We've got three survey customers who want repeat measurements taken in plant halls and yards without sending a person round every night. I need you to design the robot for it: a wheeled measuring robot with a lidar, a mast and a six-axis arm that holds our hand-held terminal (68 x 136 x 9 mm). We'll build about 20 a year. The first five have to be with users this season, so we can't wait for long lead times. Aim for €35,000 a robot in parts and bought units.

It must get through a 700 mm door with its wheels at any angle, and with the arm folded stay within 1 m long and 1.2 m high. Keep it under 100 kg. It has to turn on the spot and move straight sideways between machines, do 1.5 m/s, climb a 10° ramp and get over a 20 mm sill from standstill. Some customers will take our instruments off and bolt their own kit to the base, so the deck must take 800 N. The arm carries 1.5 kg and reaches at least 550 mm from its shoulder. The lidar stands on a 110 mm square foot with four M4 screws on an 84 mm square, and needs a clear view over 260° to the front and sides.

It works in light rain and dust, for about four hours on a charge, moving half the time. One person must be able to swap the battery without tools. A stop button has to take the supply off every drive within 2 s, and the robot must stay put on that ramp when it's switched off.

The designer's answer:

**1. Loads that set the sizes**

I expect 80 kg, but size the drives for 90 kg in case the pieces add up to more. With 800 N on the deck that is 90 × 9.81 + 800 = 1,683 N, or 421 N a wheel.
- Ramp: 1,683 × sin 10° = 292 N, which is 7.3 N m at each 200 mm wheel.
- Sill: a wheel lifting its own share over 20 mm has a lever of √(100² − 80²) = 60 mm, so 421 × 0.060 = 25 N m.
- Arm: 1.5 kg at full stretch, with its centre 60 mm beyond the flange, gives 1.5 × 9.81 × 0.687 = 10.1 N m at the shoulder. The arm itself adds an estimated 12 N m.

**2. Moving sideways: four steered wheels**

Skid steering is simplest, but it can't go sideways. Turning on the spot would also need about 0.8 × 1,683 × 0.247 = 333 N m of scrub, against 4 × 300 N × 0.182 m = 218 N m from the wheels at peak torque. Roller wheels go sideways but suit sills and yard dirt badly. So each wheel steers ±96° about an axis through its own middle. Turning on the spot takes 53.6°, sideways 90°.

A turning tyre sweeps a radius of at most 106 mm. With the axes 364 mm apart, the robot is never wider than 576 mm.

**3. Wheel and steering drives**

- Each wheel has a gearless 350 W outer-rotor motor: 21 N m for minutes of climbing, 30 N m peak. A geared hub would be lighter, but adds a gearbox to seal. At 955°/s it runs 1.67 m/s.
- The stator sits on a fixed C45 axle. Rim and covers turn on a 6004 and a 6003 bearing, and a lip seal closes the inner side.
- Steering in place, taking grip at the tyre's edge, needs at most 421 × 0.8 × 0.034 = 11.5 N m. A 100 W motor with a 50:1 strain-wave unit gives 16 N m. Its crossed-roller bearing carries the leg, and its hollow shaft passes the wheel cable. Dowels stop the turn before the cable winds up.

**4. Holding still**

A brake in every hub would cost width and money. Instead the wheels steer into a cross, where the base can't roll, and the steering gears hold them. At 180°/s the longest turn into the cross, 132°, takes 0.74 s. The stop button therefore brakes and crosses the wheels at once, and a relay cuts the 48 V and 24 V drive supplies after 1 s. The main switch parks the robot in the same way.

But if the supply fails on the ramp, the wheels stay uncrossed and the robot rolls away. Two hubs therefore need spring-applied brakes, each holding more than 292 × 0.1 / 2 = 14.6 N m, with enough over to stop a loaded robot on its way down, at some cost in wheel width.

**5. Battery between the wheels**

The 48 V, 24 Ah pack lies across the robot in a 230 mm bay. The swept tyres stay 26 mm clear of the bay's walls. The pack slides out sideways after a quarter turn of a lock, on plastic wear angles, and plugs itself in as it goes home. Drawn out at the end, it would need 218 mm between the wheels, where the swept tyres leave 152 mm.

The bay is S235 sheet, 3 mm thick and 2 mm at its end plates, with watertight welds and 25 × 2 mm square tubes under the deck. Bolted aluminium profile would need sealing at every joint. The bay is two L-shaped halves, because the whole U is too deep for a press brake.

**6. Suspension in little height**

Two parallel H-shaped arms keep each steering axis upright. A guide post would need height under the deck that isn't there. A stock 110 mm coil-over gives 11.4 mm of droop and 9.7 mm of bump at the wheel. The 800 N uses about 6 mm of the bump.

**7. Lidar in front, arm on the mast**

With the lidar on top of the mast, the arm would need another place and would swing through its view. So the lidar stands forward on the housing, and the arm stands behind it on two splayed legs. The outermost obstructions are the rod antennas, 33° either side of straight back, which leaves 293° clear. The mast top is at 752 mm, above the antenna tips at 736 mm.

Stretched upward, the arm would reach 1,502 mm; straight back, it would make the robot 1,163 mm long. It therefore folds at the elbow, which gives 853 mm long and 1,047 mm high.

**8. Six joints from two drives**

| Joints | Needed | Drive gives, rated / peak |
|---|---|---|
| Waist, shoulder, elbow | 22 N m at the shoulder | 27 / 37 N m, strain wave 100:1 |
| Roll, pitch, flange | about 2.5 N m at the pitch axis | 3 / 8 N m, planetary 36:1 |

Two drives, each used three times, keep the number of different parts down. The planetary unit is enough for the wrist, so it needs no strain wave. Each reducer has its own output bearing. Shoulder, elbow and pitch also get a bearing in the far cheek. The folded arm rests on two polyurethane buffers, so it needs no brakes there.

**9. Making: nothing that waits for a mould**

- Frame: S235, sawn tube and laser-cut, folded sheet, welded and painted.
- Housing, deck and band: 5052 sheet, laser-cut and folded. Flanges carry press nuts, and the bends suit one inside radius per sheet thickness, except the band's round corners.
- Housing floor: 6 mm 6061, laser-cut and tapped.
- Steering carriers, legs, suspension arms and arm barrels: 6061, milled and bored.
- Rims, covers, column and forearm: 6061, turned.
- Pins and damper bars: 420 stainless, turned, hardened and ground.
- Mast: 6061 tube and plate, welded.
- Arm covers, lamp bezel, rear panel and tool holder: PA12, printed, with their wells, recesses and bosses built in.
- Bought: motors, reducers, dampers, tyres, battery, servo drivers, computer, router, lidar and depth camera.

**10. Cables and rain**

Leads enter the bay through membrane grommets, and the battery door closes on foam. The wheel wells are open, so rear switches, sockets and lamps are potted. Housing air enters between the rails and leaves through the undercut tail. At shoulder, elbow and pitch the arm's lead winds up like a clock spring under the far cover. It loops outside at the waist and forearm roll.

A 6 V standby keeps the arm's encoders and turn counters awake, on two cores of its own. On the motors' supply cores it would leave six drives with a supply after a stop. In the 3 mm lead, two 1.1 mm supply cores and four of 0.6 mm, for CAN and standby, lie within 2 × (0.3 + √(0.3² + 4 × 0.55 × 0.3)) = 2.3 mm, which leaves 0.3 mm for the jacket. The 2.5 mm wrist lead feeds only two small drives, so 0.7 mm supply cores do, and the six lie within 2.0 mm. The arm's socket in the tail has eight contacts: four for 24 V, two for CAN and two for standby.

**11. Assembly and service**

1. Weld and coat frame and mast.
2. Slide in the electronics shelf, shim it, hang the dampers and bolt on the pivot brackets.
3. Build each wheel and steering drive on the bench, then pin it in as a corner.
4. Fit battery, drivers and controller, and connect the leads while the bay is open.
5. Fit deck, rails and band ends.
6. Fill the housing and fit its walls, then the lid with the lidar on it, then the mast.
7. Build the arm from the base outward.

A hatch in the housing's side reaches fuses and converters with the arm in place.

**12. Check against the brief**

| Target | Verdict |
|---|---|
| 700 mm door | Met: at most 576 mm, which leaves 124 mm for the wider braked wheels |
| 1 m long, 1.2 m high, folded | Met: 853 and 1,047 mm |
| Under 100 kg | To be tested: estimated 80 kg, perhaps 90 |
| On the spot, sideways | Met: ±96° steering |
| 1.5 m/s | Met: 1.67 m/s by motor speed |
| 10° ramp | Met: 7.3 of 21 N m |
| 20 mm sill | To be tested: 25 of 30 N m |
| 800 N on deck | To be tested: under 4 mm of bump travel left |
| Arm 1.5 kg, 550 mm | Met: 22 of 27 N m, 627 mm |
| Terminal and lidar mounting | Met: a 68.5 × 136.5 × 9 mm pocket for the terminal; four M4 press nuts on an 84 mm square for the lidar's 110 mm foot |
| Lidar view 260° | Met: 293° |
| Four hours | To be tested: 1,152 Wh × 0.9 / about 225 W = 4.6 h without the brakes' coils; four hours leave them 1,037 / 4 − 225 = 34 W on average |
| Battery swap | Met, with the lock's own key: a quarter turn, then two grips; each spare pack needs its own door and lock, as the door is screwed to it; pack and door weigh about 12.4 kg |
| Supply off in 2 s | Met: the 48 V and 24 V drive supplies are cut after 1 s; the arm's 6 V standby has cores of its own, to encoders and turn counters only |
| Stays put on the ramp | To be tested when switched off: depends on tyre grip and gear friction; not met if the supply fails, until the wheel brakes are in |
| Light rain, dust | To be tested |
| 20 a year, first five this season | To be tested against suppliers' dates; served by cut, turned, milled and printed parts without moulds |
| €35,000 | Not costed: parts and bought units, brakes included, must be priced before release; served by one corner design used four times (twice with a brake), two arm drives and no moulds |

Without brakes, a raised arm can drop when its supply goes, as little but gear friction slows it, and trap someone. Shoulder and elbow need spring-applied brakes on their rotors, each holding more than 22 / 100 = 0.22 N m, with a hand release to free anyone caught; they make the arm wider and heavier.

The trade-offs I accept:
- The sill is higher than the suspension's bump travel, so it must be taken slowly.
- The housing covers most of the rails, so customers' kit needs it removed.
- A failed lamp means replacing bezel and lamps together.

Open points: the model that follows doesn't have these yet, and both hold up its release:
- wheel brakes
- arm brakes

design.py (build123d, millimetres) builds the pieces and their assembly, and ends with product, the parts list, where each made piece names the folder of its shop programs. Its other words: bodies: what moves as one, the first standing still; joins: how the copies of a body hold; joints: a tree, each at 0 in the pose drawn; stops: copies that meet at the end of a range; loops: pins that close a linkage; couples: gears, screws, belts and cables; rolls: how it runs on the floor; springs: their two ends; cables: drawn only; order: each copy with the way it comes from, and how far; show: about six seconds of the product at work; along: threaded on before the wire is fixed; carries: the load of its use; yearly: how many are made in a year; spec: the ratings, loads, sizes and flows of such a product; drives: what moves each axis; tools: tool points with their payload; tolerances: datums, sizes and fits that matter, by piece. Part 1 of 5:

FILE: design.py
"""Four-wheel-steered measuring robot with lidar, mast and six-axis arm. The nose points to -x."""

import math
from collections import defaultdict, namedtuple
from functools import cache, partial

from build123d import *


# ---------------------------------------------------------------- body
WHEELBASE, TRACK, WHEEL_D = 494, 364, 200
BODY_L, BODY_W, BODY_R = 730, 500, 70
BAND_LOW, BAND_TOP, BAND_T, BAND_SEAM = 228, 320, 2, 146
PANEL_LOW, PANEL_TOP, PANEL_FOOT = 219, 304, 123
SEAM = 1
DECK_T = 3
DECK_TOP = BAND_TOP + DECK_T
WINDOW_W, WINDOW_H, WINDOW_Z = 340, 42, 282
LAMP_W, LAMP_H, LAMP_Y, LAMP_BAR, LENS_T = 108, 36, 113, (90, 4), 3
LAMP_DEPTH, LAMP_SCREW_Y, LAMP_ROW = 9, 38, 9.5
LAMP_WELL, POTTING_T, LAMP_SOCKET = 13, 10, (9, 9, 8.6)  # behind each board: its well, the resin in it, and its JST PH socket with the plug in
RECESS_W, RECESS_Y, RECESS_DEPTH, RECESS_T = 126, -47, 27, 3  # the rear panel
STOP_Y, AERIAL_Y, SWITCH_Y, SOCKET_YS = 62, 135, -5, (-88, -47)
WINDOW_FLANGE, WINDOW_STUDS = 3, [(y, z) for y in (-90, 90) for z in (-27, 27)]  # flush studs about the window's middle
PANEL_STUDS = [(x, z) for x in (-80, 80) for z in (240, 280)]  # flush studs
TAB_W, TAB_REACH, TAB_SCREW = 130, 24, 15  # tabs under the deck
TAB_X, TAB_Y = 222, 105
RAIL_L, RAIL_W, RAIL_H, RAIL_Y = 670, 30, 15, 115
SLOT, SLOT_ROOM, SLOT_LIP, SLOT_DEPTH, SLOT_HEAD = 6.2, 16, 2, 10, 10  # for 6 mm slot nuts

# ---------------------------------------------------------------- frame and battery bay
TUB_L, TUB_W, TUB_LOW, TUB_T = 230, 484, 107, 3
TUB_TOP, SIDE_T, DOOR_TOP, SIDE_L = 317, 2, 303, 238
TUBE, TUBE_WALL, SPINE_Y, END_X, END_L = 25, 2, 55, 317.5, 380
CROSS_X, CROSS_L = TUB_L / 2 - TUB_T - TUBE / 2, BODY_W - 2 * TAB_REACH - 1
TUBE_Z = BAND_TOP - TUBE / 2
SPINE_L, TIE_L = END_X - TUBE / 2 - TUB_L / 2, 2 * CROSS_X - TUBE
DOOR_Y, PANEL_SPACER = BODY_W / 2 - BAND_T - SIDE_T, (8, 4.3, (BODY_W - TUB_W) / 2 - BAND_T - SIDE_T)
MOUTH_LOW, MOUTH_TOP, GASKET_W, GASKET_T, GASKET_SHUT = 111, 296, 6, 3, 2  # the door's opening, and its foam when free and shut
SHELF_Z, SHELF_T, SHELF_HALF, SHELF_RIM, SHIM = 207, 3, 231, 236, (12, 6.2, 0.5)
SHELF_TOP = SHELF_Z + SHELF_T
PACK, PACK_NOSE, GLIDE_W, GLIDE_L, GLIDE_T = (218, 446, 92), 5, 20, 436, 2
PACK_Z = TUB_LOW + TUB_T + GLIDE_T
PACK_SCREWS = [(x, z) for x in (-90, 90) for z in (130, 190)]
GRIP, GRIP_Z, GRIP_HOOK, GRIP_DEPTH = (110, 32), 158, 20, 35
PLUG_Y, PLUG_STUDS, POLES, PLUG_H, PLUG_FOOT, BLADE_Z = DOOR_Y - PACK[1] - 14, (-42, 42), (-14, 14), 42, 3, 25
LOCK_Z, LOCK_GRIP, LOCK_END, TONGUE_REACH, TONGUE_W, TONGUE_T = 247, 16.2, 19, 22, 18, 3

# ---------------------------------------------------------------- suspension, about the steering axis with x away from the tub
WALL_U = TUB_L / 2 - WHEELBASE / 2
INNER_U, OUTER_U, LOWER_Z, UPPER_Z = -114, 44, 244, 294
LINK_L = OUTER_U - INNER_U
MIDDLE_Z = (LOWER_Z + UPPER_Z) / 2
PIN_D, PIN_PLAY, LUG_R, LUG_W = 12, 0.04, 11, 86
CLIP_GROOVE = (11.5, 1.1, 2.4)  # diameter, width, shaft beyond it
PRONG, LINK_T, LINK_WEB = 11, 20, (16, 42)
BUSH_D, BUSH_L, BUSH_RIM, BUSH_FLANGE = 14, 12, 20, 1
FORK_IN = LUG_W / 2 + BUSH_FLANGE + 0.1
FORK_OUT = FORK_IN + PRONG
BRACKET_T, BRACKET_LOW, LUG_ROOT, LUG_ROUND, WAY_D = 10, 216, 3, 8, 16
BRACKET_BOLTS = [(v, z) for v in (-28, 28) for z in (224, MIDDLE_Z)]
DAMPER_OPEN, DAMPER_STROKE, BUMP_STOP, EYE_W, EYE_SEAT = 110, 20, (18, 10, 7), 24, 24  # a stock coil-over; from an eye to its spring seat
SPRING_WIRE, SPRING_OD, SPRING_L, HELPER_L = 5.5, 33, 47.5, 6  # as they stand: the spring is 50 free, its helper 14 free and closed
BAR_U, BAR_HOLE, SPACER_D = (TUB_L + SPINE_L - WHEELBASE) / 2, 12.2, 16  # the dampers hang on a bar through the middle of the spine tubes
DAMPER_V = FORK_OUT + 1.7 + SPRING_OD / 2
DAMPER_L = math.hypot(OUTER_U - BAR_U, TUBE_Z - LOWER_Z)
LOW_SPACER = (SPACER_D, BAR_HOLE, round(DAMPER_V - EYE_W / 2 - FORK_OUT - 0.2))
TOP_SPACER = (SPACER_D, BAR_HOLE, round(TRACK / 2 - DAMPER_V - EYE_W / 2 - SPINE_Y - TUBE / 2 - 0.2))

# ---------------------------------------------------------------- steering drive
PLATE_Z, PLATE_T, LEG_W, LEG_T, LEG_IN = 204, 10, 64, 24, 44
OUTPUT_Z = PLATE_Z + PLATE_T
LEG_MID = -LEG_IN - LEG_T / 2
LEG_BOLT, LEG_DOWEL, LEG_WEB = 21, 10, 8
DIAMOND_D, DIAMOND_L, DIAMOND_FLATS = 4.96, 7, (3.4, 7)  # the head of each pair's second pin, and the diagonals of its four flats
WHEEL_LEAD, STEER_LEAD, CABLE_WAY, CABLE_FLOOR = 7, 5, 8, 1.5  # the groove in the leg plate keeps a floor over the tyre
WAVE_OD, WAVE_FLANGE, WAVE_PCD, WAVE_BODY, WAVE_DEPTH, WAVE_OUT = 84, 7, 74, 64, 28.5, 20
WAVE_OUT_D, WAVE_OUT_PCD, WAVE_BORE, WAVE_SHAFT, WAVE_IN_D, WAVE_IN_PCD, WAVE_IN = 54, 40, 19, 24, 32, 25.5, 35.5
SEAT_Z = OUTPUT_Z + WAVE_OUT
HUB_Z, HUB_FLOOR = SEAT_Z + WAVE_IN, 11.5
STEER_STACK_Z = HUB_Z + 2.5
CARRIER_TOP, CAP_T, CAP_SPIGOT, CAP_FLAT = 296, 3, 3, OUTER_U - LUG_R - 0.5
STEP, ROTOR_OVER, STEER_LINER = 1.2, 1, (8, STEER_LEAD, 10)  # the ledge that a stator stops on; a rotor beyond its stack; the bush round the motor's cable
SLEEVE_D, SLEEVE_BORE, SLEEVE_Z, SLEEVE_FLANGE, SLEEVE_NOTCH, SLEEVE_TOP = 17, 13, 209.5, (27, 3), 8, 298.5
CAP_SEAL, CAP_FLOOR = (21, 15, 3), 1.5
RING_MAGNET, RING_MAGNET_Z, WHEEL_MAGNET = (22, 16, 6), 288, (44, 34, 4)
ENCODER_D, ENCODER_HOLE, ENCODER_PCD, BOARD_T = 57, 25, 51, 1.6
SENSOR_R, SENSOR_WAY, SENSOR_NOTCH = 15.5, 25, 6  # the chip has 39 to 107 mT beside the steering's ring, and about 45 under the wheel's
ENCODER_PLUG, PLUG_MOUTH = (22.5, 45), 7  # radius and bearing; from its middle to where the lead leaves, clockwise
STEER_RANGE, STOP_BEARINGS, STOP_SLEEVE, STOP_DOWEL = 96, (30, 150), (8, 4.3, 8), (5, 18)
WHEEL_COUPLER, COUPLER_Z = (16, 50), 152

# ---------------------------------------------------------------- wheel, along its axle with z outward
TYRE_W, RIM_D, RIM_W, COVER_D, COVER_T, COVER_TIP, COVER_PCD = 68, 134, 56, 132, 4, 42, 122
MAGNET_RING, HUB_STATOR, HUB_STACK, HUB_COILS = (112, 102), (101, 70), 40, 5.5
AXLE_D, AXLE_COLLAR, AXLE_SEAT, AXLE_TIP, AXLE_BORE, AXLE_FLAT = 20, 25, 22, 17, 9, 8.5
AXLE_PLAY = 0.02  # the load stands still on the inner rings: they slide on, and the outer ones are pressed
INNER_BEARING_Z, OUTER_BEARING_Z, SPIDER_Z, SPIDER_HUB = -34, 27, -4, 20
KEY, KEY_Z, KEYWAY_DEPTH, KEYWAY_TOP = (6, 6, 14), 6, 3.5, 13.8
SPIDER_WEB, SENSOR_HOLE = 9, 7
AXLE_END = -LEG_IN - LEG_T - 2
CLAMP_T, CLAMP_W, CLAMP_SCREW, AXLE_LINER = 12, 20, 20, (AXLE_BORE, WHEEL_LEAD, 10)

# ---------------------------------------------------------------- housing
FLOOR_Z, FLOOR_T, FLOOR_X, FLOOR_W = DECK_TOP + RAIL_H, 6, (-338, 295), 320
FLOOR_TOP = FLOOR_Z + FLOOR_T
FLOOR_NOTCHES = (-245, 29)
INLET, INLET_XS = (170, 6), (-199, -58.5)  # cooling air comes in between the rails
FLOOR_SCREWS = [(x, y) for x in (-280, -10, 265) for y in (-RAIL_Y, RAIL_Y)]
SKIN_T, LID_T = 2, 3
WALL_Y, WALL_LOW, WALL_TOP, EAVE_Y, ROOF_Z = 190, 374, 494, 153, 556
LID_TOP, LID_DRIP = ROOF_Z + LID_T, 2
NOSE_X, BROW_X, TAIL_X, TAIL_ANGLE = -330, -228, 257, 25
SLOPE = math.degrees(math.atan2(ROOF_Z - WALL_TOP, BROW_X - NOSE_X))
SIDE_FOOT_Y, SIDE_LIP_Y = 130, 116  # flanges of the sides
SIDE_SCREWS = [(x, 141) for x in (-295, -85, 125)]
EAVE_SCREWS, EAVE_SCREW_Y = (-195, -45), 131
STAY_XS, STAY_W, STAY_Y, STAY_FOOT, STAY_SCREW_Y = (-191, 88), 44, 104, 126, 90
NOSE_FOOT_SCREWS = [(NOSE_X + 15, y) for y in (-85, 85)]
BROW_SCREWS, SWITCH_SCREWS = [(14, y) for y in (-166, 0, 166)], [(75, y) for y in (-89, 89)]  # up the slope, across
EYE_SLOT, EYE_Z, EYE_SCREWS = (88, 22), 427, [(y, z) for y in (-47, 0, 47) for z in (-24, 24)]
TAIL_SCREW_YS, FAN_AT, TAIL_GLAND, ARM_SOCKET = (-85, 85), (60, 105), (-80, 42), (-55, 170)  # across, up the tail
HATCH, HATCH_X, HATCH_RIM = (220, 72), -46, 16  # the opening in the far side
PAYLOAD_COUPLER, PAYLOAD_COUPLER_AT = (16, 10, 26), (318, -84, 356)
LIDAR_X, LIDAR_FOOT, LIDAR_HOLES = -180, 110, 84
ANTENNAS, ANTENNA_L = [(-42, y) for y in (-85, 85)], 177
GNSS_AT, LID_GLAND = (-5, -48), (-10, 25)

# ---------------------------------------------------------------- mast
MAST_X, MAST_TOP, MAST_PLATE = 171, 752, (100, 140, 10)
MAST_LEG, MAST_WALL, MAST_SPLAY, MAST_NECK_Y = (90, 30), 2.5, 19, 51
MAST_FOOT, MAST_SCREW_X = (134, 46, 5), 58
MAST_RISE = MAST_TOP - MAST_PLATE[2] - LID_TOP - MAST_FOOT[2]
MAST_FOOT_Y = MAST_NECK_Y + MAST_RISE * math.tan(math.radians(MAST_SPLAY))
MAST_SCREWS = [(MAST_X + x, y) for x in (-MAST_SCREW_X, MAST_SCREW_X) for y in (-126, 126)]
MAST_MARKERS = [(24, -48), (-24, 48)]

# ---------------------------------------------------------------- arm
SHOULDER_H, UPPER_L, FORE_L, FORE_OFFSET, WRIST_L = 123, 285, 251, 22, 91
UPPER_RISE, FORE_RISE, TOOL_RISE = 6.5, 5, -2  # as it rests, above level
FOOT, FOOT_T, FOOT_HOLES, COLUMN_D = 84, 6, 70, 76
FOOT_PCD, FOOT_DOWEL, FOOT_DOWEL_BEARING = 60, (4, 16), 160
WAIST_RANGE, WAIST_STOP_R, WAIST_DOWEL, WAIST_DOWEL_SUNK = 156, 34.3, (4, 12), 7
KNEE, BEAM_R, BEAM_START = (200, -33), 20, (0, 5)
CHEEK_T, NEAR_COVER, FAR_COVER, SHELL_T = 7, 4, 6, 1.6
POSTS, POST_D = [(90, -12), (140, -21), (215, -29)], 12
BUFFER, BUFFER_STUD, REST_POST, REST_LUG, REST_ROOT, REST_ALONG = (12, 15), 6, (44, -11), 53, 8.5, 192  # the rests of the folded arm
COVER_SCREWS = [(44, 4), (190, -42), (244, -26)]
FORK_T, FORK_BLOCK, FORK_H, FORK_R, FORK_BACK, FORK_SCREW_Y = 6, 10, 44, 25, 42, 13
FORK_COVER_SCREWS = [(-26, y) for y in (-12, 12)]
FLANGE_D, FLANGE_T, FLANGE_PCD = 68, 5, 46
FOREARM_ROOT, FOREARM_WAIST, FOREARM_BORE, POD_ALONG = 48, 34, 26, (42, 84)

Motor = namedtuple("Motor", "od stack length gap_d gap bore slots poles")
Drive = namedtuple("Drive", "od motor body sunk out_d out_pcd out_m pilot screws ratio")  # sunk: the diameter of a reducer that has no flange
Neck = namedtuple("Neck", "face half offset spigot length screw")
STEER_MOTOR = Motor(60, 10, 19, 43, 0.6, 33, 18, 20)
LARGE = Drive(68, Motor(50, 10, 18, 35, 0.6, 26, 18, 20), 20.5, 62, 44, 32, 4, 16, 6, -100)
SMALL = Drive(54, Motor(40, 8, 15, 25.5, 0.4, 17, 12, 14), 12, 0, 34, 24, 3, 12, 4, 36)
GEAR_FLANGE, GEAR_HEADS, GEAR_OUT, WEB_T, END_T, IDLER_GAP = 5, 1.8, 6, 6, 3, 0.5
POCKET_D, LEDGE_D, LEDGE, POCKET, SOCKET = 40, 28, 4.5, 6.5, 8.5  # the driver board's room
JOINT_BOARD_D, JOINT_BOARD_PCD, LEAD_HOLE, MOTOR_LEADS = 39, 33, (11.5, 4.8), (-10.2, 0)
ROTOR_BEARING, WEB_HOLE, IDLER_BEARING, IDLER_SHOULDER = (8, 16, 5), 13, (20, 27, 4), 24.5  # 688 and 6704
HEX, HEX_DEPTH, HEX_MOUTH, MAGNET_SEAT = 5, 6.5, 6.6, (6.1, 1)
MAST_LEAD, ARM_LEAD, WRIST_LEAD, PHASE_LEAD = 4, 3, 2.5, 1.4
PLUG_WAY, SPIGOT_BORE = 6.5, 32  # the small bus plug passes
SHOULDER_NECK = Neck(35, 26, 0, 48, 12, 4)
ELBOW_NECK = Neck(36, 24, -FORE_OFFSET, 28, 14, 4)
WRIST_NECK = Neck(28, 23, 0, POCKET_D, SOCKET, 3)
DEVICE, DEVICE_Y, DEVICE_Z = (68, 136, 9), 3, 61
HOLDER_W, HOLDER_TOP, HOLDER_LOW, HOLDER_LID = 82, 76, -3, 8
HOLDER_SCREWS = [(x, y) for x in (-37.5, 37.5) for y in (8, 66)]
CAMERA, CAMERA_AT, CAMERA_LEAD = (34, 58, 24), (-10, 73), (-19, 58)
HOLDER_MARKERS = (-14, 14)

# ---------------------------------------------------------------- electronics: length, width, height; places; sockets on top as x, y and the lead's diameter
Unit = namedtuple("Unit", "size places sockets")
CORNERS = [(sx, sy) for sx in (-1, 1) for sy in (-1, 1)]
DRIVER = Unit((97, 150, 31), [(52 * sx, 150 * sy) for sx, sy in CORNERS],
              {"channel A": (25, 32, WHEEL_LEAD), "channel B": (25, -32, WHEEL_LEAD), "plus": (-34, 12, 6), "minus": (-34, -12, 6), "bus in": (-10, -50, 3), "bus out": (-10, 50, 3)})
CONTACTOR = Unit((40, 66, 52), [(32, -30)], {"in": (13, 0, 6), "coil": (-13, 0, 3), "mirror": (0, 0, 3), **{f"out {k}": (13 * sx, 15 * sy, 6) for k, (sx, sy) in enumerate(CORNERS)}})
FUSE_BOX = Unit((28, 136, 28), [(69, 0)], {"plus": (7, -50, 7), "minus": (-7, -50, 7), "main": (7, 14, 6), "controller": (7, 28, 3), "outlet": (-7, -6, 6), "charge": (-7, 8, 5),
                                           **{f"return {k}": (-7, y, 6) for k, y in enumerate((-24, 30, -36, 42))}})
RECEIVER = Unit((30, 56, 14), [(32, 40)], {"signal": (-7, 0, 3), "aerial": (7, 0, 2)})
SAFETY_RELAY = Unit((20, 110, 36), [(95, 0)], {"button": (-2, 32, 4), "controller": (0, -20, 4), "mirror": (0, -34, 3)})
CONTROLLER, CONTROLLER_AT, CONTROLLER_HOLES, SPACER_H = (90, 110), (-40, 0), (80, 100), 7
SUPPLY_PLUG, COIL_PLUG, RELAY_PLUG, SWITCH_PLUG, RADIO_PLUG = [(36, y) for y in (-36, -22, -3, 15, 32)]
BUS_PLUG, OUTLET_PLUG, LAMP_PLUG = (0, 47), (20, 47), (-36, 0)
COMPUTER = Unit((130, 186, 58), [(-128, 0)], {"supply": (40, -40, 4), "base bus": (50, 0, 3), "arm bus": (50, -62, 3), "inertial": (50, 50, 3), "camera": (-50, -30, 4), "network": (-50, 9, 4)})
ROUTER = Unit((95, 126, 44), [(-252, 32)], {"supply": (20, -30, 3), "network": (40, -5, 4), **{f"aerial {k}": (-20, y, 3) for k, y in enumerate((-28, 28, -16))}})
LIDAR_BOX = Unit((76, 60, 26), [(-252, -66)], {"supply": (18, -4, 3), "network": (30, 12, 4), "lidar": (-10, -10, 6)})
ARM_SUPPLY = Unit((84, 170, 38), [(-12, 0)], {"in": (20, 40, 5), "out": (20, -50, 3)})
LOGIC_SUPPLY = Unit((50, 90, 30), [(60, -48)], {"in": (14, 10, 4), "computer": (-14, 0, 4), "router": (-14, 14, 3), "lidar": (-14, -26, 3), "switch": (-14, 28, 3), "fan": (14, 26, 2)})
FUSE_BLOCK = Unit((40, 80, 32), [(58, 48)], {"in": (10, -20, 6), "arm": (-10, 20, 5), "logic": (-10, -20, 4), "bus": (-10, 0, 3), "standby": (10, 20, 3)})
STANDBY_SUPPLY = Unit((44, 80, 30), [(106, 48)], {"in": (10, 20, 3), "out": (0, -20, 3)})
INERTIAL = Unit((36, 56, 18), [(112, -48)], {"usb": (0, 0, 3)})
EAR, EAR_T, SOCKET_RIM = 10, 2, 3
# Leads through the bay's grommets: across, up, diameter
CORNER_LOOM = {"wheel": (-3.2, 0, WHEEL_LEAD), "steering": (3.8, 0, STEER_LEAD)}
LAMP_LOOM = {"left": (3, 0, 3), "right": (-3, 0, 3)}
REAR_LOOM = {"outlet": (-3.7, 0, 6), "charge": (3.3, 0, 5), "stop": (1.6, -5.2, 4), "switch": (1.2, 4.8, 3), "control": (-3, 5.4, 3), "aerial": (-3.2, -5, 2)}

PITCH = {2: 0.4, 3: 0.5, 4: 0.7, 5: 0.8, 6: 1, 8: 1.25}
CLEAR = {2: 2.4, 3: 3.4, 4: 4.5, 5: 5.5, 6: 6.6, 8: 9}
HEAD = {2: 3.8, 3: 5.5, 4: 7, 5: 8.5, 6: 10, 8: 13}
KEY_SIZE = {2: 1.5, 3: 2.5, 4: 3, 5: 4, 6: 5, 8: 6}
GROMMET = (20, 25)  # hole, flange
STANDOFF_D, TIGHT = 4.2, 0.02  # TIGHT comes off the seats of bearings and dowels
INSERT, WASHER = (4, 6), (12, 4.3, 1.6)  # heat-set, M3; DIN 7349, M4
CLINCH = {4: (5.4, 7.9), 5: (6.4, 8.7)}
RIVET_NUT_D, RIVET_NUT_SINK, RIVET_NUT_L, RIVET_NUT_THREAD = 7, 1.5, 10.5, 6  # M5, as set
GX_FRONT, GX_BACK, PLUG_L = 11.5, 12, 27  # a GX16 socket's ends, from the back of its panel; its plug beyond that
GX_HOLE, SMA_HOLE = 16.3, 6.5
UP = (Align.CENTER, Align.CENTER, Align.MIN)
DOWN = (Align.CENTER, Align.CENTER, Align.MAX)
CUT = Mode.SUBTRACT
X, Y, Z = Vector(1, 0, 0), Vector(0, 1, 0), Vector(0, 0, 1)


# ================================================================ features
def sin(degrees):
    return math.sin(math.radians(degrees))


def cos(degrees):
    return math.cos(math.radians(degrees))


def tan(degrees):
    return math.tan(math.radians(degrees))


def polar(r, bearing):
    return Vector(r * cos(bearing), r * sin(bearing))


def spanned(chord, r):
    """The angle of a chord."""
    return 2 * math.degrees(math.asin(chord / 2 / r))


def seat(point, way=Z, x=None):
    """A place whose z points out of a face."""
    return Plane(origin=point, z_dir=way, x_dir=x).location


def ring_of(pcd, count, z, way=Z, start=0):
    """Seats on a bolt circle about z."""
    return [seat((pcd / 2 * cos(a), pcd / 2 * sin(a), z), way) for a in (start + 360 * k / count for k in range(count))]


def round_about(d, count, z, start=45):
    """Seats that look outward from a cylinder about z."""
    return [seat((d / 2 * cos(a), d / 2 * sin(a), z), (cos(a), sin(a), 0), Z) for a in (start + 360 * k / count for k in range(count))]


def drilled(d, depth):
    Cylinder(d / 2, depth, align=DOWN, mode=CUT)


def tapped(m, depth, blind=True):
    drilled(m, depth)
    if blind:
        drilled(m - PITCH[m], depth + 2 * PITCH[m])


def countersunk(m, depth):
    drilled(CLEAR[m], depth)
    Cone(m / 2, 1.12 * m, 0.62 * m, align=DOWN, mode=CUT)


def bored(d, depth, lead_in=0.5):
    drilled(d, depth)
    Cone(d / 2 - lead_in, d / 2 + lead_in, 2 * lead_in, align=DOWN, mode=CUT)


def counterbored(m, depth, sunk):
    drilled(CLEAR[m], depth)
    drilled(HEAD[m] + 0.5, sunk)


def outline(*corners, plane=Plane.XZ):
    """A closed sketch through (a, b) corners; a third figure chamfers that corner, or rounds it if negative."""
    with BuildSketch() as flat:
        Polygon(*[c[:2] for c in corners], align=None)
        for a, b, size in (c for c in corners if len(c) == 3):
            corner = flat.vertices().sort_by_distance((a, b, 0))[0]
            chamfer(corner, size) if size > 0 else fillet(corner, -size)
    return plane * flat.sketch


def annulus(od, bore, z=0):
    with BuildSketch(Plane.XY.offset(z)) as ring:
        Circle(od / 2)
        Circle(bore / 2, mode=CUT)
    return ring.sketch


def tangents(a, ra, b, rb):
    """The corners of the web that joins two circles."""
    way = math.degrees(math.atan2(b[1] - a[1], b[0] - a[0]))
    turn = math.degrees(math.acos((ra - rb) / math.dist(a, b)))
    return [(c[0] + r * cos(way + s * turn), c[1] + r * sin(way + s * turn)) for c, r, s in ((a, ra, 1), (a, ra, -1), (b, rb, -1), (b, rb, 1))]


def folded(corners, spans, t, r, plane):
    """Sheet folded along lines square to plane. corners: its section, with the metal on the left of the way they run.
    spans: for each facet (low, high) along the folds, or two such pairs for a facet that tapers. r: inside radius."""
    points = [Vector(*c) for c in corners]
    ways = [(b - a).normalized() for a, b in zip(points, points[1:])]
    turns = [0, *(math.degrees(math.atan2(a.cross(b).Z, a.dot(b))) for a, b in zip(ways, ways[1:])), 0]
    radii = [r + t * (turn > 0) for turn in turns]
    backs = [radius * tan(abs(turn) / 2) for radius, turn in zip(radii, turns)]
    parts, last = [], None
    for k, (way, span) in enumerate(zip(ways, spans)):
        first, second = span if isinstance(span[0], tuple) else (span, span)
        length, left = (points[k + 1] - points[k]).length, Z.cross(way)
        ends = [[points[k] + way * s + Z * (a + (b - a) * s / length) for a, b in zip(first, second)] for s in (backs[k], length - backs[k + 1])]
        parts.append(Solid.extrude(Face(Wire.make_polygon([*ends[0], *ends[1][::-1]])), left * t))
        if abs(turns[k]) > 0.01:
            low, high = (Vector(ends[0][0].X, ends[0][0].Y, pick(ends[0][i].Z, last[i].Z)) for i, pick in ((0, max), (1, min)))
            edge = Face(Wire.make_polygon([low, high, high + left * t, low + left * t]))
            parts.append(Solid.revolve(edge, abs(turns[k]), Axis(low + left * math.copysign(radii[k], turns[k]), -Z if turns[k] > 0 else Z)))
        last = ends[1]
    return plane * parts[0].fuse(*parts[1:], tol=1e-4).clean()


def ears(unit):
    """The two screw holes of a cased unit, about its middle."""
    return [(s * unit.size[0] / 4, s * (unit.size[1] - EAR) / 2) for s in (-1, 1)]


def unit_holes(*units):
    return [(x + dx, y + dy) for unit in units for x, y in unit.places for dx, dy in ears(unit)]


# ================================================================ standard parts
def socket(m, top, size=None):
    with BuildSketch(Plane.XY.offset(top)) as hexagon:
        RegularPolygon((size or KEY_SIZE[m]) / 2, 6, major_radius=False)
    return hexagon.sketch


@cache
def make_cap_screw(m, length):
    with BuildPart() as screw:
        revolve(outline((0, -length), (m / 2, -length, 0.1 * m), (m / 2, 0), (HEAD[m] / 2, 0), (HEAD[m] / 2, m, 0.08 * m), (0, m)), Axis.Z)
        extrude(socket(m, m), -0.55 * m, mode=CUT)
    return screw.part


@cache
def make_button_screw(m, length):
    with BuildPart() as screw:
        revolve(outline((0, -length), (m / 2, -length, 0.1 * m), (m / 2, 0), (0.95 * m, 0), (0.95 * m, 0.09 * m), (0.86 * m, 0.23 * m), (0.65 * m, 0.43 * m), (0.39 * m, 0.55 * m), (0, 0.55 * m)), Axis.Z)
        extrude(socket(m, 0.55 * m, 0.62 * m), -0.35 * m, mode=CUT)
    return screw.part


@cache
def make_flat_screw(m, length):
    with BuildPart() as screw:
        revolve(outline((0, -length), (m / 2, -length, 0.1 * m), (m / 2, -0.62 * m), (1.12 * m, 0), (0, 0)), Axis.Z)
        extrude(socket(m, 0, 0.62 * m), -0.38 * m, mode=CUT)
    return screw.part


@cache
def make_tapping_screw(d=2.9, length=9.5):
    with BuildPart() as screw:
        revolve(outline((0, -length), (0.3, -length), (d / 2, 0.8 * d - length), (d / 2, 0), (0.95 * d, 0), (0.95 * d, 0.48 * d), (0.62 * d, 0.83 * d), (0, 0.83 * d)), Axis.Z)
        with Locations((0, 0, 0.83 * d)):
            Box(d, 0.2 * d, 0.4 * d, align=DOWN, mode=CUT)
            Box(0.2 * d, d, 0.4 * d, align=DOWN, mode=CUT)
    return screw.part


@cache
def make_press_nut(m):
    shank, body = CLINCH[m]
    with BuildPart() as nut:
        revolve(outline((m / 2, -0.9), (shank / 2, -0.9), (shank / 2, 0), (body / 2, 0), (body / 2, 2), (m / 2, 2)), Axis.Z)
    return nut.part


@cache
def make_rivet_nut():
    r, neck = RIVET_NUT_D / 2, RIVET_NUT_THREAD - RIVET_NUT_L
    with BuildPart() as nut:
        revolve(outline((2.5, -RIVET_NUT_L), (r, -RIVET_NUT_L, 0.4), (r, -RIVET_NUT_SINK), (r + RIVET_NUT_SINK, 0), (2.8, 0), (2.8, neck), (2.5, neck)), Axis.Z)
    return nut.part


@cache
def make_stud(m=4, length=12):
    with BuildPart() as stud:
        revolve(outline((0, 0), (m / 2, 0), (m / 2, length, 0.45), (0, length)), Axis.Z)
    return stud.part


@cache
def make_insert():
    with BuildPart() as insert:
        extrude(annulus(INSERT[0], 3), -INSERT[1])
    return insert.part


@cache
def make_lock_nut():
    with BuildPart() as nut:
        extrude(socket(4, 0, 7), 3.2)
        Cylinder(3.2, 5, align=UP)
        Hole(2)
    return nut.part


@cache
def make_dowel(d=5, length=16):
    with BuildPart() as dowel:
        revolve(outline((0, 0), (d / 2, 0, 0.5), (d / 2, length, 0.5), (0, length)), Axis.Z)
    return dowel.part


@cache
def make_diamond_pin(d=5, length=16):
    """Its head bears on two lands along y, and leaves play along x, toward the round dowel."""
    root, r, (x, y) = length - DIAMOND_L, DIAMOND_D / 2, [diagonal / 2 for diagonal in DIAMOND_FLATS]
    with BuildPart() as pin:
        revolve(outline((0, 0), (d / 2, 0, 0.5), (d / 2, root), (r, root), (r, length, 0.5), (0, length)), Axis.Z)
        with BuildSketch(Plane.XY.offset(root)):
            Circle(d)
            Polygon((x, 0), (0, y), (-x, 0), (0, -y), align=None, mode=CUT)
        extrude(amount=DIAMOND_L, mode=CUT)
    return pin.part


@cache
def make_ring(od, bore, height):
    with BuildPart() as ring:
        extrude(annulus(od, bore), height)
    return ring.part


@cache
def make_inner_ring(bore, od, width):
    return make_ring(round(bore + 0.32 * (od - bore), 1), bore, width)


@cache
def make_outer_ring(bore, od, width):
    """With its balls and seals, which stand back from the faces."""
    inner, race = round(bore + 0.32 * (od - bore), 1) / 2 + 0.05, od / 2 - 0.16 * (od - bore)
    with BuildPart() as ring:
        revolve(outline((inner, 0.3), (race, 0.3), (race, 0), (od / 2, 0), (od / 2, width), (race, width), (race, width - 0.3), (inner, width - 0.3)), Axis.Z)
    return ring.part


@cache
def make_bush():
    with BuildPart() as bush:
        low = BUSH_FLANGE - BUSH_L
        revolve(outline((PIN_D / 2, low), (BUSH_D / 2, low, 0.5), (BUSH_D / 2, 0), (BUSH_RIM / 2, 0), (BUSH_RIM / 2, BUSH_FLANGE), (PIN_D / 2, BUSH_FLANGE, 0.3)), Axis.Z)
    return bush.part


@cache
def make_circlip():
    with BuildPart() as ring:
        with BuildSketch():
            with Locations((0, 0.35)):
                Circle(7.2)
            with Locations((0, -3.5)):
                Rectangle(10.1, 9, align=(Align.CENTER, Align.MAX))
            Circle(9.05, mode=Mode.INTERSECT)
            Circle(CLIP_GROOVE[0] / 2, mode=CUT)
            Rectangle(3.3, 12, align=(Align.CENTER, Align.MAX), mode=CUT)
            with Locations((-3.35, -6.5), (3.35, -6.5)):
                Circle(0.85, mode=CUT)
        extrude(amount=1)
    return ring.part


@cache
def make_slot_nut():
    with BuildPart() as nut:
        section = [(5.3, 0), (2.95, 0), (2.95, 0.9), (-2.95, 0.9), (-2.95, 0), (-5.3, 0), (-5.3, -5, 1.8), (5.3, -5, 1.8)]
        extrude(outline(*section, plane=Plane.YZ), 8.5, both=True)
        Hole(2.5)
    return nut.part


def make_grommet(loom):
    """Closed, with a hole that grips each lead."""
    with BuildPart() as grommet:
        hole, od = (d / 2 for d in GROMMET)
        revolve(outline((0, -TUB_T - 4), (hole - 0.6, -TUB_T - 4), (hole + 0.6, -TUB_T), (hole, -TUB_T), (hole, 0), (od, 0), (od, 2, -0.8), (0, 2)), Axis.Z)
        for across, up, d in loom.values():
            with Locations((across, up)):
                Hole(d / 2)
    return grommet.part


@cache
def make_buffer():
    r, height = BUFFER[0] / 2, BUFFER[1]
    with BuildPart() as buffer:
        revolve(outline((0, -BUFFER_STUD), (1.5, -BUFFER_STUD), (1.5, 0), (r, 0), (r, height, -1), (0, height)), Axis.Z)
    return buffer.part


@cache
def make_wheel_coupler():
    """Plug and socket, screwed together on the wheel's cable."""
    r, half, bore = WHEEL_COUPLER[0] / 2, WHEEL_COUPLER[1] / 2, WHEEL_LEAD / 2
    end = [(bore, half), (bore + 1.5, half), (r - 1.5, half - 10), (r - 1.5, 6), (r, 6, 0.5)]
    with BuildPart() as coupler:
        revolve(outline(*end, *[(c[0], -c[1], *c[2:]) for c in end[::-1]]), Axis.Z)
    return coupler.part


@cache
def make_payload_coupler():
    with BuildPart() as coupler:
        with BuildSketch():
            RectangleRounded(*PAYLOAD_COUPLER[:2], 3)
            Circle(REAR_LOOM["outlet"][2] / 2, mode=CUT)
        extrude(amount=PAYLOAD_COUPLER[2] / 2, both=True)
    return coupler.part


@cache
def make_liner(od, bore, length):
    with BuildPart() as liner:
        revolve(outline((bore / 2, 0, -0.3), (od / 2, 0), (od / 2, -length), (bore / 2, -length, -0.3)), Axis.Z)
    return liner.part


@cache
def make_standoff():
    with BuildPart() as post:
        extrude(annulus(STANDOFF_D, 3), SHELF_T + SPACER_H)
    return post.part


@cache
def make_gland():
    with BuildPart() as gland:
        revolve(outline((0, -8), (6, -8), (6, 5.5), (8.4, 5.5), (8.4, 17), (6, 22), (0, 22)), Axis.Z)
        extrude(socket(0, 0, 15), 3.5)
        Hole(3.5)
    return gland.part


@cache
def make_panel_nut(d, across, height):
    with BuildPart() as nut:
        extrude(socket(0, 0, across), height)
        Hole(d / 2)
    return nut.part


# ================================================================ frameless motors
@cache
def make_stator(motor):
    with BuildPart() as stack:
        extrude(annulus(motor.od, motor.gap_d), motor.stack)
        with PolarLocations(motor.gap_d / 2, motor.slots):
            Box(2.4, 1.2, motor.stack, align=UP, mode=CUT)
    return stack.part


def coil_ends(od, bore, stack, tall, slots):
    with BuildPart() as coils:
        for z in (-tall, stack):
            revolve(outline((bore / 2, z, 0.8), (od / 2, z, 0.8), (od / 2, z + tall, 0.8), (bore / 2, z + tall, 0.8)), Axis.Z)
        with Locations((0, 0, -tall), (0, 0, stack + tall)):
            with PolarLocations((od + bore) / 4, slots):
                Box((od - bore) / 2 + 2, 0.9, 1.4 * tall, mode=CUT)
    return coils.part


@cache
def make_windings(motor):
    return coil_ends(motor.od - 3.6, motor.gap_d + 2.6, motor.stack, (motor.length - motor.stack) / 2, motor.slots)


@cache
def make_rotor(motor):
    length = motor.stack + 2 * ROTOR_OVER
    with BuildPart() as rotor:
        extrude(annulus(motor.gap_d - 2 * motor.gap, motor.bore, -ROTOR_OVER), length)
        with Locations((0, 0, -ROTOR_OVER)):
            with PolarLocations(motor.gap_d / 2 - motor.gap, motor.poles):
                Box(4, 0.5, length, align=UP, mode=CUT)
    return rotor.part


# ================================================================ frame
ACROSS_Y = Plane.XZ  # sections in x and z; its normal is -y
ACROSS_X = Plane.YZ  # sections in y and z; its normal is +x
WALL_BOLTS = [(s, y + v, z) for s in (-1, 1) for y in (-TRACK / 2, TRACK / 2) for v, z in BRACKET_BOLTS]
RAIL_SCREWS = [-END_X, -CROSS_X, CROSS_X, END_X]
BAND_TABS = [seat((BODY_L / 2, y, 0), Z, X) for y in (-TAB_Y, TAB_Y)] + [seat((TAB_X, s * BODY_W / 2, 0), Z, s * Y) for s in (-1, 1)]
END_NUTS = [(place * Pos(-TAB_SCREW, 0, 0)).position for place in BAND_TABS]
STRIP_NUTS = [Vector(x, BODY_W / 2 - TAB_SCREW, 0) for x in (-60, 60)]
DECK_SCREWS = [(s * p.X, s * p.Y) for s in (1, -1) for p in END_NUTS + STRIP_NUTS]
SHELVED = (SAFETY_RELAY, DRIVER, CONTACTOR, FUSE_BOX, RECEIVER)
CONTROLLER_SCREWS = [(sx * CONTROLLER_HOLES[0] / 2, sy * CONTROLLER_HOLES[1] / 2) for sx in (-1, 1) for sy in (-1, 1)]


@cache
def make_tub_half():
    """Two are welded along the floor: the whole U is too deep for the brake."""
    half, wide = TUB_L / 2, (-TUB_W / 2, TUB_W / 2)
    with BuildPart() as tub:
        add(folded([(0, TUB_LOW), (half, TUB_LOW), (half, TUB_TOP)], [wide] * 2, TUB_T, TUB_T, ACROSS_Y))
        with Locations([seat((half, y, z), X) for s, y, z in WALL_BOLTS if s > 0]):
            drilled(CLEAR[6], TUB_T)
        with Locations([seat((half, y, MIDDLE_Z), X) for y in (-TRACK / 2, 0, TRACK / 2)]):
            drilled(GROMMET[0], TUB_T)  # grommets
        with Locations([(PLUG_STUDS[1], s * PLUG_Y, TUB_LOW + TUB_T) for s in (-1, 1)]):
            drilled(4, TUB_T)  # one takes a stud, the other drains the floor
    return tub.part


def tube(length, holes=()):
    with BuildPart() as bar:
        with BuildSketch(Plane.XZ):
            RectangleRounded(TUBE, TUBE, TUBE_WALL + 0.5)
            RectangleRounded(TUBE - 2 * TUBE_WALL, TUBE - 2 * TUBE_WALL, 0.5, mode=CUT)
        extrude(amount=length / 2, both=True)
        for y in holes:
            with Locations((0, y, TUBE / 2)):
                bored(RIVET_NUT_D, TUBE_WALL, RIVET_NUT_SINK)
    return bar.part


@cache
def make_cross_tube():
    return tube(CROSS_L, (-RAIL_Y, RAIL_Y))


@cache
def make_end_tube():
    return tube(END_L, (-RAIL_Y, RAIL_Y))


@cache
def make_spine_tube():
    with BuildPart() as spine:
        add(tube(SPINE_L))
        with Locations(seat((TUBE / 2, 0, 0), X)):
            drilled(BAR_HOLE, TUBE)
    return spine.part


@cache
def make_tie_tube():
    """Takes the push of the upper arms across the tub."""
    return tube(TIE_L)


def end_plate(top):
    half, low = SIDE_L / 2, TUB_LOW - 2
    with BuildPart() as plate:
        extrude(outline((-half, low, -4), (half, low, -4), (half, top, -4), (-half, top, -4)), SIDE_T)
    return plate.part


def mouth(grow=0):
    with BuildSketch(Plane.XZ) as opening:
        with Locations((0, (MOUTH_LOW + MOUTH_TOP) / 2)):
            RectangleRounded(TUB_L - 2 * TUB_T + 2 * grow, MOUTH_TOP - MOUTH_LOW + 2 * grow, 3 + grow)
    return opening.sketch


def lock_hole(play=0.2):
    with BuildSketch(Plane.XZ) as hole:
        with Locations((0, LOCK_Z)):
            Circle(9.5 + play)
            Rectangle(16 + 2 * play, 30, mode=Mode.INTERSECT)
    return hole.sketch


@cache
def make_side_plate():
    with BuildPart() as plate:
        add(end_plate(TUB_TOP))
        with Locations([seat((x, -SIDE_T, z), -Y) for x, z in PANEL_STUDS]):
            drilled(CLEAR[4], SIDE_T)
    return plate.part


@cache
def make_door_frame():
    with BuildPart() as frame:
        add(end_plate(TUB_TOP))
        extrude(mouth(), SIDE_T, mode=CUT)
    return frame.part


@cache
def make_door_gasket():
    with BuildPart() as gasket:
        extrude(mouth(GASKET_W), -GASKET_T)
        extrude(mouth(), -GASKET_T, mode=CUT)
    return gasket.part


@cache
def make_battery_door():
    with BuildPart() as door:
        add(end_plate(DOOR_TOP))
        for places, m in ((PANEL_STUDS, 4), (PACK_SCREWS, 5)):
            with Locations([seat((x, -SIDE_T, z), -Y) for x, z in places]):
                drilled(CLEAR[m], SIDE_T)
        extrude(lock_hole(), SIDE_T, mode=CUT)
        with BuildSketch(Plane.XZ):
            with Locations((0, GRIP_Z)):
                RectangleRounded(*GRIP, 10)  # four fingers go through into the pack's grip
        extrude(amount=SIDE_T, mode=CUT)
    return door.part


@cache
def make_glide():
    """The pack slides on two, clear of the floor's weld and with 1 mm of play a side."""
    wall, floor = TUB_L / 2 - TUB_T, TUB_LOW + TUB_T
    with BuildPart() as glide:
        extrude(outline((wall - GLIDE_W, floor), (wall, floor, -TUB_T - 0.2), (wall, floor + GLIDE_W), (wall - GLIDE_T, floor + GLIDE_W), (wall - GLIDE_T, PACK_Z, -1.2), (wall - GLIDE_W, PACK_Z)), GLIDE_L / 2, both=True)
    return glide.part


@cache
def make_shelf():
    half, wide = TUB_L / 2 - TUB_T - SHIM[2], (-SHELF_HALF, SHELF_HALF)  # it slides in with play, which shims take up at the bolts
    with BuildPart() as shelf:
        add(folded([(-half, SHELF_RIM), (-half, SHELF_Z), (half, SHELF_Z), (half, SHELF_RIM)], [wide] * 3, SHELF_T, SHELF_T, ACROSS_Y))
        lip = SHELF_HALF + 2 * SHELF_T  # the lock's tongue catches behind it
        add(folded([(SHELF_HALF - 10, SHELF_Z), (lip, SHELF_Z), (lip, SHELF_RIM)], [(-50, 50)] * 2, SHELF_T, SHELF_T, ACROSS_X))
        with Locations([seat((s * half, y, z), s * X) for s, y, z in WALL_BOLTS if z < SHELF_RIM]):
            drilled(CLEAR[6], SHELF_T)
        with Locations([(x, y, SHELF_TOP) for x, y in unit_holes(*SHELVED)]):
            drilled(4, SHELF_T)
        with Locations([(CONTROLLER_AT[0] + x, CONTROLLER_AT[1] + y, SHELF_TOP) for x, y in CONTROLLER_SCREWS]):
            drilled(STANDOFF_D, SHELF_T)
    return shelf.part


@cache
def make_battery():
    nose, blades = DOOR_Y - PACK[1], BLADE_Z - GLIDE_T
    with BuildPart() as pack:
        with BuildSketch(Plane.XZ.offset(-DOOR_Y)):
            RectangleRounded(PACK[0], PACK[2], 6, align=(Align.CENTER, Align.MIN))
        extrude(amount=PACK[1])
        chamfer(pack.faces().sort_by(Axis.Y)[0].edges(), PACK_NOSE)  # finds the mouth
        with Locations(seat((0, nose, blades), -Y, X)):
            with Locations([(x, 0) for x in POLES]):
                Box(4.2, 18, 12, align=DOWN, mode=CUT)  # takes the plug's blades
        for x in POLES:
            extrude(Pos(x, nose, blades) * outline((-4.6, 0), (4.6, 0), (2.1, 2.5), (-2.1, 2.5), plane=Plane.XY), 9, both=True, mode=CUT)  # leads them in
        low, bar, top = (GRIP_Z - PACK_Z + rise for rise in (-GRIP[1] / 2, GRIP[1] / 2, GRIP[1] / 2 + GRIP_HOOK))
        hook = [(DOOR_Y, low), (DOOR_Y, bar), (DOOR_Y - 12, bar, -5), (DOOR_Y - 12, top, -5), (DOOR_Y - GRIP_DEPTH, top, -5), (DOOR_Y - GRIP_DEPTH, low, -5)]
        extrude(outline(*hook, plane=ACROSS_X), GRIP[0] / 2, both=True, mode=CUT)  # the grip that draws and carries it
        with Locations((0, nose + 80, 0)):
            Box(*GRIP, GRIP_HOOK, align=UP, mode=CUT)  # for the other hand
        with Locations([seat((x, DOOR_Y, z - PACK_Z), Y) for x, z in PACK_SCREWS]):
            drilled(5, 12)
    return pack.part


@cache
def make_battery_blade():
    with BuildPart() as blade:
        low, top = BLADE_Z - 8, BLADE_Z + 8
        extrude(outline((-10, low), (26, low, 2), (26, top, 2), (2, top), (2, PLUG_H), (-10, PLUG_H), plane=Plane.YZ), 2, both=True)
    return blade.part


@cache
def make_battery_plug():
    with BuildPart() as plug:
        Box(100, 20, PLUG_FOOT, align=UP)
        Box(64, 26, PLUG_H, align=UP)
        with Locations([(x, 0) for x in POLES]):
            add(make_battery_blade(), mode=CUT)
        with Locations([(x, 0, PLUG_FOOT) for x in PLUG_STUDS]):
            drilled(CLEAR[5], PLUG_FOOT)  # wide on M4 studs: it is set to the pack
    return plug.part


@cache
def make_lock_barrel():
    with BuildPart() as barrel:
        Cylinder(9.5, 16, align=DOWN)
        Box(19, 16, 32, mode=Mode.INTERSECT)
        revolve(outline((0, 0), (11.5, 0), (11.5, 2.5, 1), (0, 2.5)), Axis.Z)
        Hole(6.55)
    return barrel.part


@cache
def make_lock_plug():
    with BuildPart() as plug:
        with Locations((0, 0, 2.5)):
            Cylinder(6.5, 2.5 + LOCK_GRIP, align=DOWN)
            Box(2.3, 7.8, 11, align=DOWN, mode=CUT)
        with Locations((0, 0, -LOCK_GRIP)):
            Box(7, 7, LOCK_END - LOCK_GRIP, align=DOWN)
        with Locations(seat((0, 0, -LOCK_END), -Z)):
            drilled(4, 8)
    return plug.part


@cache
def make_lock_tongue():
    with BuildPart() as tongue:
        with BuildSketch():
            with Locations(((TONGUE_REACH - TONGUE_W / 2) / 2, 0)):
                SlotOverall(TONGUE_REACH + TONGUE_W / 2, TONGUE_W)
            Rectangle(7.2, 7.2, mode=CUT)  # on the plug's square
        extrude(amount=-TONGUE_T)
    return tongue.part


# ================================================================ band, deck and rails
def tab(width):
    """A tab folded in from the band's top edge, for a face at x = 0 that looks to +x."""
    wide = (-width / 2, width / 2)
    return folded([(0, PANEL_TOP + SEAM), (0, BAND_TOP), (-TAB_REACH, BAND_TOP)], [wide] * 2, BAND_T, BAND_T, ACROSS_Y)


@cache
def make_band_end():
    x, y, high = BODY_L / 2, BODY_W / 2, (BAND_LOW, BAND_TOP)
    with BuildPart() as band:
        add(folded([(BAND_SEAM, -y), (x, -y), (x, y), (BAND_SEAM, y)], [high] * 3, BAND_T, BODY_R - BAND_T, Plane.XY))
        with Locations(BAND_TABS):
            with Locations((0, 0, BAND_TOP)):
                Box(4 * BAND_T, TAB_W + 2 * BAND_T, 3 * BAND_T, align=DOWN, mode=CUT)  # bend reliefs
            add(tab(TAB_W))
        with BuildSketch(Plane.YZ.offset(x)):
            with Locations((0, WINDOW_Z)):
                RectangleRounded(WINDOW_W, WINDOW_H, 8)
                with Locations(WINDOW_STUDS):
                    Circle(2)
        extrude(amount=-BAND_T, mode=CUT)
        with Locations([p + Z * BAND_TOP for p in END_NUTS]):
            drilled(CLINCH[4][0], BAND_T)
    return band.part


@cache
def make_band_strip():
    with BuildPart() as strip:
        with Locations(seat((0, BODY_W / 2, 0), Z, Y)):
            add(tab(2 * (BAND_SEAM - SEAM)))
        with Locations([p + Z * BAND_TOP for p in STRIP_NUTS]):
            drilled(CLINCH[4][0], BAND_T)
    return strip.part


def side_panel(door):
    x = BAND_SEAM - SEAM
    with BuildPart() as panel:
        extrude(outline((-x, PANEL_TOP, -1), (-x, BAND_LOW, -2), (-PANEL_FOOT, PANEL_LOW, -10), (PANEL_FOOT, PANEL_LOW, -10), (x, BAND_LOW, -2), (x, PANEL_TOP, -1)), BAND_T, dir=-Y)
        with Locations([seat((x, -BAND_T, z), -Y) for x, z in PANEL_STUDS]):
            drilled(4, BAND_T)
        if door:
            extrude(lock_hole(), BAND_T, mode=CUT)
    return panel.part


@cache
def make_side_panel():
    return side_panel(False)


@cache
def make_door_panel():
    return side_panel(True)


@cache
def make_deck():
    with BuildPart() as deck:
        with BuildSketch():
            RectangleRounded(BODY_L, BODY_W, BODY_R)
        extrude(amount=DECK_T)
        with Locations([(x, y, DECK_T) for x in RAIL_SCREWS for y in (-RAIL_Y, RAIL_Y)]):
            drilled(CLEAR[5], DECK_T)
        with Locations([(x, y, DECK_T) for x, y in DECK_SCREWS]):
            countersunk(4, DECK_T)
    return deck.part


def rail_section():
    half = [(RAIL_W / 2, 0, -1.5), (RAIL_W / 2, RAIL_H, -1.5), (SLOT / 2, RAIL_H, -0.5), (SLOT / 2, RAIL_H - SLOT_LIP), (SLOT_ROOM / 2, RAIL_H - SLOT_LIP, -0.5), (SLOT_ROOM / 2, RAIL_H - SLOT_DEPTH, -1)]
    with BuildSketch(Plane.YZ) as section:
        add(outline(*half, *[(-c[0], *c[1:]) for c in half[::-1]], plane=Plane.XY))
        with Locations((-11.5, RAIL_H / 2), (11.5, RAIL_H / 2)):
            RectangleRounded(3.2, 10, 1, mode=CUT)
    return section.sketch


@cache
def make_rail():
    with BuildPart() as rail:
        extrude(rail_section(), RAIL_L / 2, both=True)
        with Locations([(x, 0, RAIL_H) for x in RAIL_SCREWS]):
            drilled(CLEAR[5], RAIL_H)
            drilled(SLOT_HEAD, SLOT_LIP + 1)  # lets the screw's head through the lips
    return rail.part


def window_insert():
    """Fills a band's window flush, with a flange behind the band. z looks out, y up."""
    with BuildPart() as insert:
        with BuildSketch():
            RectangleRounded(WINDOW_W - 0.6, WINDOW_H - 0.6, 7.7)
        extrude(amount=-BAND_T)
        with BuildSketch(Plane.XY.offset(-BAND_T)):
            RectangleRounded(WINDOW_W + 8, WINDOW_H + 8, 10)
            with Locations(WINDOW_STUDS):
                RectangleRounded(24, 12, 3)
                Circle(2.4, mode=CUT)
        extrude(amount=-WINDOW_FLANGE)
    return insert.part


def lens_shape(play):
    with BuildSketch() as loop:
        RectangleRounded(LAMP_W + 2 * play, LAMP_H + 2 * play, 6 + play)
        SlotOverall(LAMP_BAR[0] - 2 * play, LAMP_BAR[1] - 2 * play, mode=CUT)
    return loop.sketch


def well_shape():
    with BuildSketch() as well:
        RectangleRounded(LAMP_W + 0.6, LAMP_H + 0.6, 3.3)
    return well.sketch

@cache
def make_lamp_bezel():
    with BuildPart() as bezel:
        add(window_insert())
        with BuildSketch(Plane.XY.offset(-BAND_T)):
            with Locations((-LAMP_Y, 0), (LAMP_Y, 0)):
                RectangleRounded(LAMP_W + 4, LAMP_H + 4, 5)
        extrude(amount=BAND_T - LAMP_DEPTH - LAMP_WELL)
        for y in (-LAMP_Y, LAMP_Y):
            extrude(Pos(y, 0, -LAMP_DEPTH) * well_shape(), -LAMP_WELL, mode=CUT)
            extrude(Pos(y, 0) * lens_shape(0.2), -LENS_T, mode=CUT)
            with BuildSketch():
                with Locations((y, -LAMP_ROW), (y, LAMP_ROW)):
                    RectangleRounded(LAMP_W - 6, 12, 3)  # a light well for each row of diodes
            extrude(amount=-LAMP_DEPTH, mode=CUT)
            with Locations([seat((y + s * LAMP_SCREW_Y, 0, -LAMP_DEPTH), -Z) for s in (-1, 1)]):
                drilled(1.7, 5.5)
    return bezel.part


@cache
def make_lamp_lens():
    with BuildPart() as lens:
        extrude(lens_shape(0), LENS_T)
    return lens.part


@cache
def make_lamp_board():
    with BuildPart() as board:
        with BuildSketch():
            RectangleRounded(LAMP_W, LAMP_H, 3)
            with Locations((-LAMP_SCREW_Y, 0), (LAMP_SCREW_Y, 0)):
                Circle(1.35, mode=CUT)
        extrude(amount=BOARD_T)
    return board.part


@cache
def make_lamp_potting():
    """The wheel well is open, so resin is poured over the board's back, its screws and its plugged lead."""
    with BuildPart() as resin:
        extrude(well_shape(), -POTTING_T)
        Box(*LAMP_SOCKET, align=DOWN, mode=CUT)
        drilled(LAMP_LOOM["left"][2], POTTING_T)
        with Locations((-LAMP_SCREW_Y, 0), (LAMP_SCREW_Y, 0)):
            drilled(4.4, 2)
    return resin.part


@cache
def make_rear_panel():
    """Main switch and sockets stand in a recess; the stop button stands proud beside it, where a palm strikes it."""
    with BuildPart() as panel:
        add(window_insert())
        with BuildSketch(Plane.XY.offset(-BAND_T)):
            with Locations((RECESS_Y, 0)):
                RectangleRounded(RECESS_W + 4, WINDOW_H, 8)
        extrude(amount=BAND_T - RECESS_DEPTH - RECESS_T)
        with BuildSketch():
            with Locations((RECESS_Y, 0)):
                RectangleRounded(RECESS_W, WINDOW_H - 4.6, 6)
        extrude(amount=-RECESS_DEPTH, mode=CUT)
        with Locations([(y, 0, -RECESS_DEPTH) for y in (SWITCH_Y, *SOCKET_YS)]):
            drilled(GX_HOLE, RECESS_T)
        for y, d in ((STOP_Y, GX_HOLE), (AERIAL_Y, SMA_HOLE)):
            with Locations((y, 0)):
                drilled(d, BAND_T + WINDOW_FLANGE)
    return panel.part


def potted_back(name, d):
    """Switches and sockets stand with their backs in the open wheel well: their terminals are potted on the lead."""
    Cone(REAR_LOOM[name][2] / 2 + 1, d / 2, 6, align=DOWN)


@cache
def make_stop_body():
    with BuildPart() as body:
        revolve(outline((0, -14), (8, -14), (8, 0), (10, 0), (10, 5, 1), (5.05, 5), (5.05, -4), (0, -4)), Axis.Z)
        with Locations((0, 0, -14)):
            Box(11, 11, 14, align=DOWN)
        with Locations((0, 0, -28)):
            potted_back("stop", 10)
    return body.part


@cache
def make_stop_head():
    with BuildPart() as head:
        revolve(outline((0, 0), (5, 0), (5, 13), (15, 13, -1), (15, 23, -3), (7, 27, -8), (0, 27)), Axis.Z)
    return head.part


@cache
def make_main_switch():
    with BuildPart() as switch:
        revolve(outline((0, -26), (8, -26), (8, 0), (9, 0), (9, 2, 0.8), (6, 2), (6, 2.6), (0, 2.6)), Axis.Z)
        with Locations((0, 0, -26)):
            potted_back("switch", 14)
    return switch.part


@cache
def make_panel_socket(contacts):
    """GX16: it goes in from behind, and its flange bears on the panel's back at z = 0. Its contacts are sunk in the insulator, out of a finger's reach."""
    with BuildPart() as body:
        revolve(outline((0, -GX_BACK), (5, -GX_BACK), (5, -7.5), (8, -7.5), (8, -2.5), (9.5, -2.5), (9.5, 0), (8, 0), (8, GX_FRONT), (6.6, GX_FRONT), (6.6, 0), (5.6, 0), (5.6, 9), (0, 9)), Axis.Z)
        with Locations(ring_of(7.6, contacts, 9, start=45)):
            drilled(1.2, 7)
    return body.part


@cache
def make_cable_plug():
    with BuildPart() as plug:
        revolve(outline((8, -5), (9.2, -5), (9.2, 4), (7.5, 4), (7.5, 19), (5, PLUG_L), (0, PLUG_L), (0, 0), (8, 0)), Axis.Z)
    return plug.part


@cache
def make_socket_cap():
    with BuildPart() as cap:
        revolve(outline((8, -5), (9.5, -5), (9.5, 2, 0.8), (0, 2), (0, 0), (8, 0)), Axis.Z)
    return cap.part


def make_cased_unit(unit, fins=0):
    """A bought unit in a case with a screw ear at each end, and its sockets on top."""
    length, width, height = unit.size
    with BuildPart() as case:
        with BuildSketch():
            RectangleRounded(length, width, 3)
            with Locations(ears(unit)):
                Circle(CLEAR[4] / 2, mode=CUT)
        extrude(amount=EAR_T)
        Box(length, width - 2 * EAR, height, align=UP)
        if fins:
            with Locations((0, 0, height)):
                with GridLocations(0, (width - 2 * EAR) / (fins + 1), 1, fins):
                    Box(length, 5, height / 5, align=DOWN, mode=CUT)
        for x, y, d in unit.sockets.values():
            with Locations((x, y, height + SOCKET_RIM)):
                Cylinder(d / 2 + 2.3, height / 2, align=DOWN)
                drilled(d + 1, SOCKET_RIM)
    return case.part


@cache
def make_controller_board():
    with BuildPart() as board:
        with BuildSketch():
            RectangleRounded(*CONTROLLER, 3)
            with Locations(CONTROLLER_SCREWS):
                Circle(1.6, mode=CUT)
        extrude(amount=BOARD_T)
    return board.part


# ================================================================ suspension
def pin_bores(places, half, d):
    """Right through, with a lead-in at both ends."""
    with Locations([seat((u, s * half, z), s * Y) for u, z in places for s in (-1, 1)]):
        bored(d, half)


@cache
def make_pivot_bracket():
    back, face, tip = WALL_U, WALL_U + BRACKET_T, INNER_U + LUG_R
    lugs = [c for z in (LOWER_Z, UPPER_Z) for c in ((face, z - LUG_R, -LUG_ROOT), (tip, z - LUG_R, -LUG_ROUND), (tip, z + LUG_R, -LUG_ROUND), (face, z + LUG_R, -LUG_ROOT))]
    with BuildPart() as bracket:
        extrude(outline((back, BRACKET_LOW), (face, BRACKET_LOW), *lugs[:-1], (back, UPPER_Z + LUG_R)), LUG_W / 2, both=True)
        pin_bores([(INNER_U, LOWER_Z), (INNER_U, UPPER_Z)], LUG_W / 2, PIN_D)
        with Locations([seat((back, v, z), -X) for v, z in BRACKET_BOLTS]):
            tapped(6, BRACKET_T, blind=False)
        with Locations(seat((back, 0, MIDDLE_Z), -X)):
            drilled(GROMMET[1] + 1, 2.5)
            drilled(WAY_D, BRACKET_T)  # both cables pass here
    return bracket.part
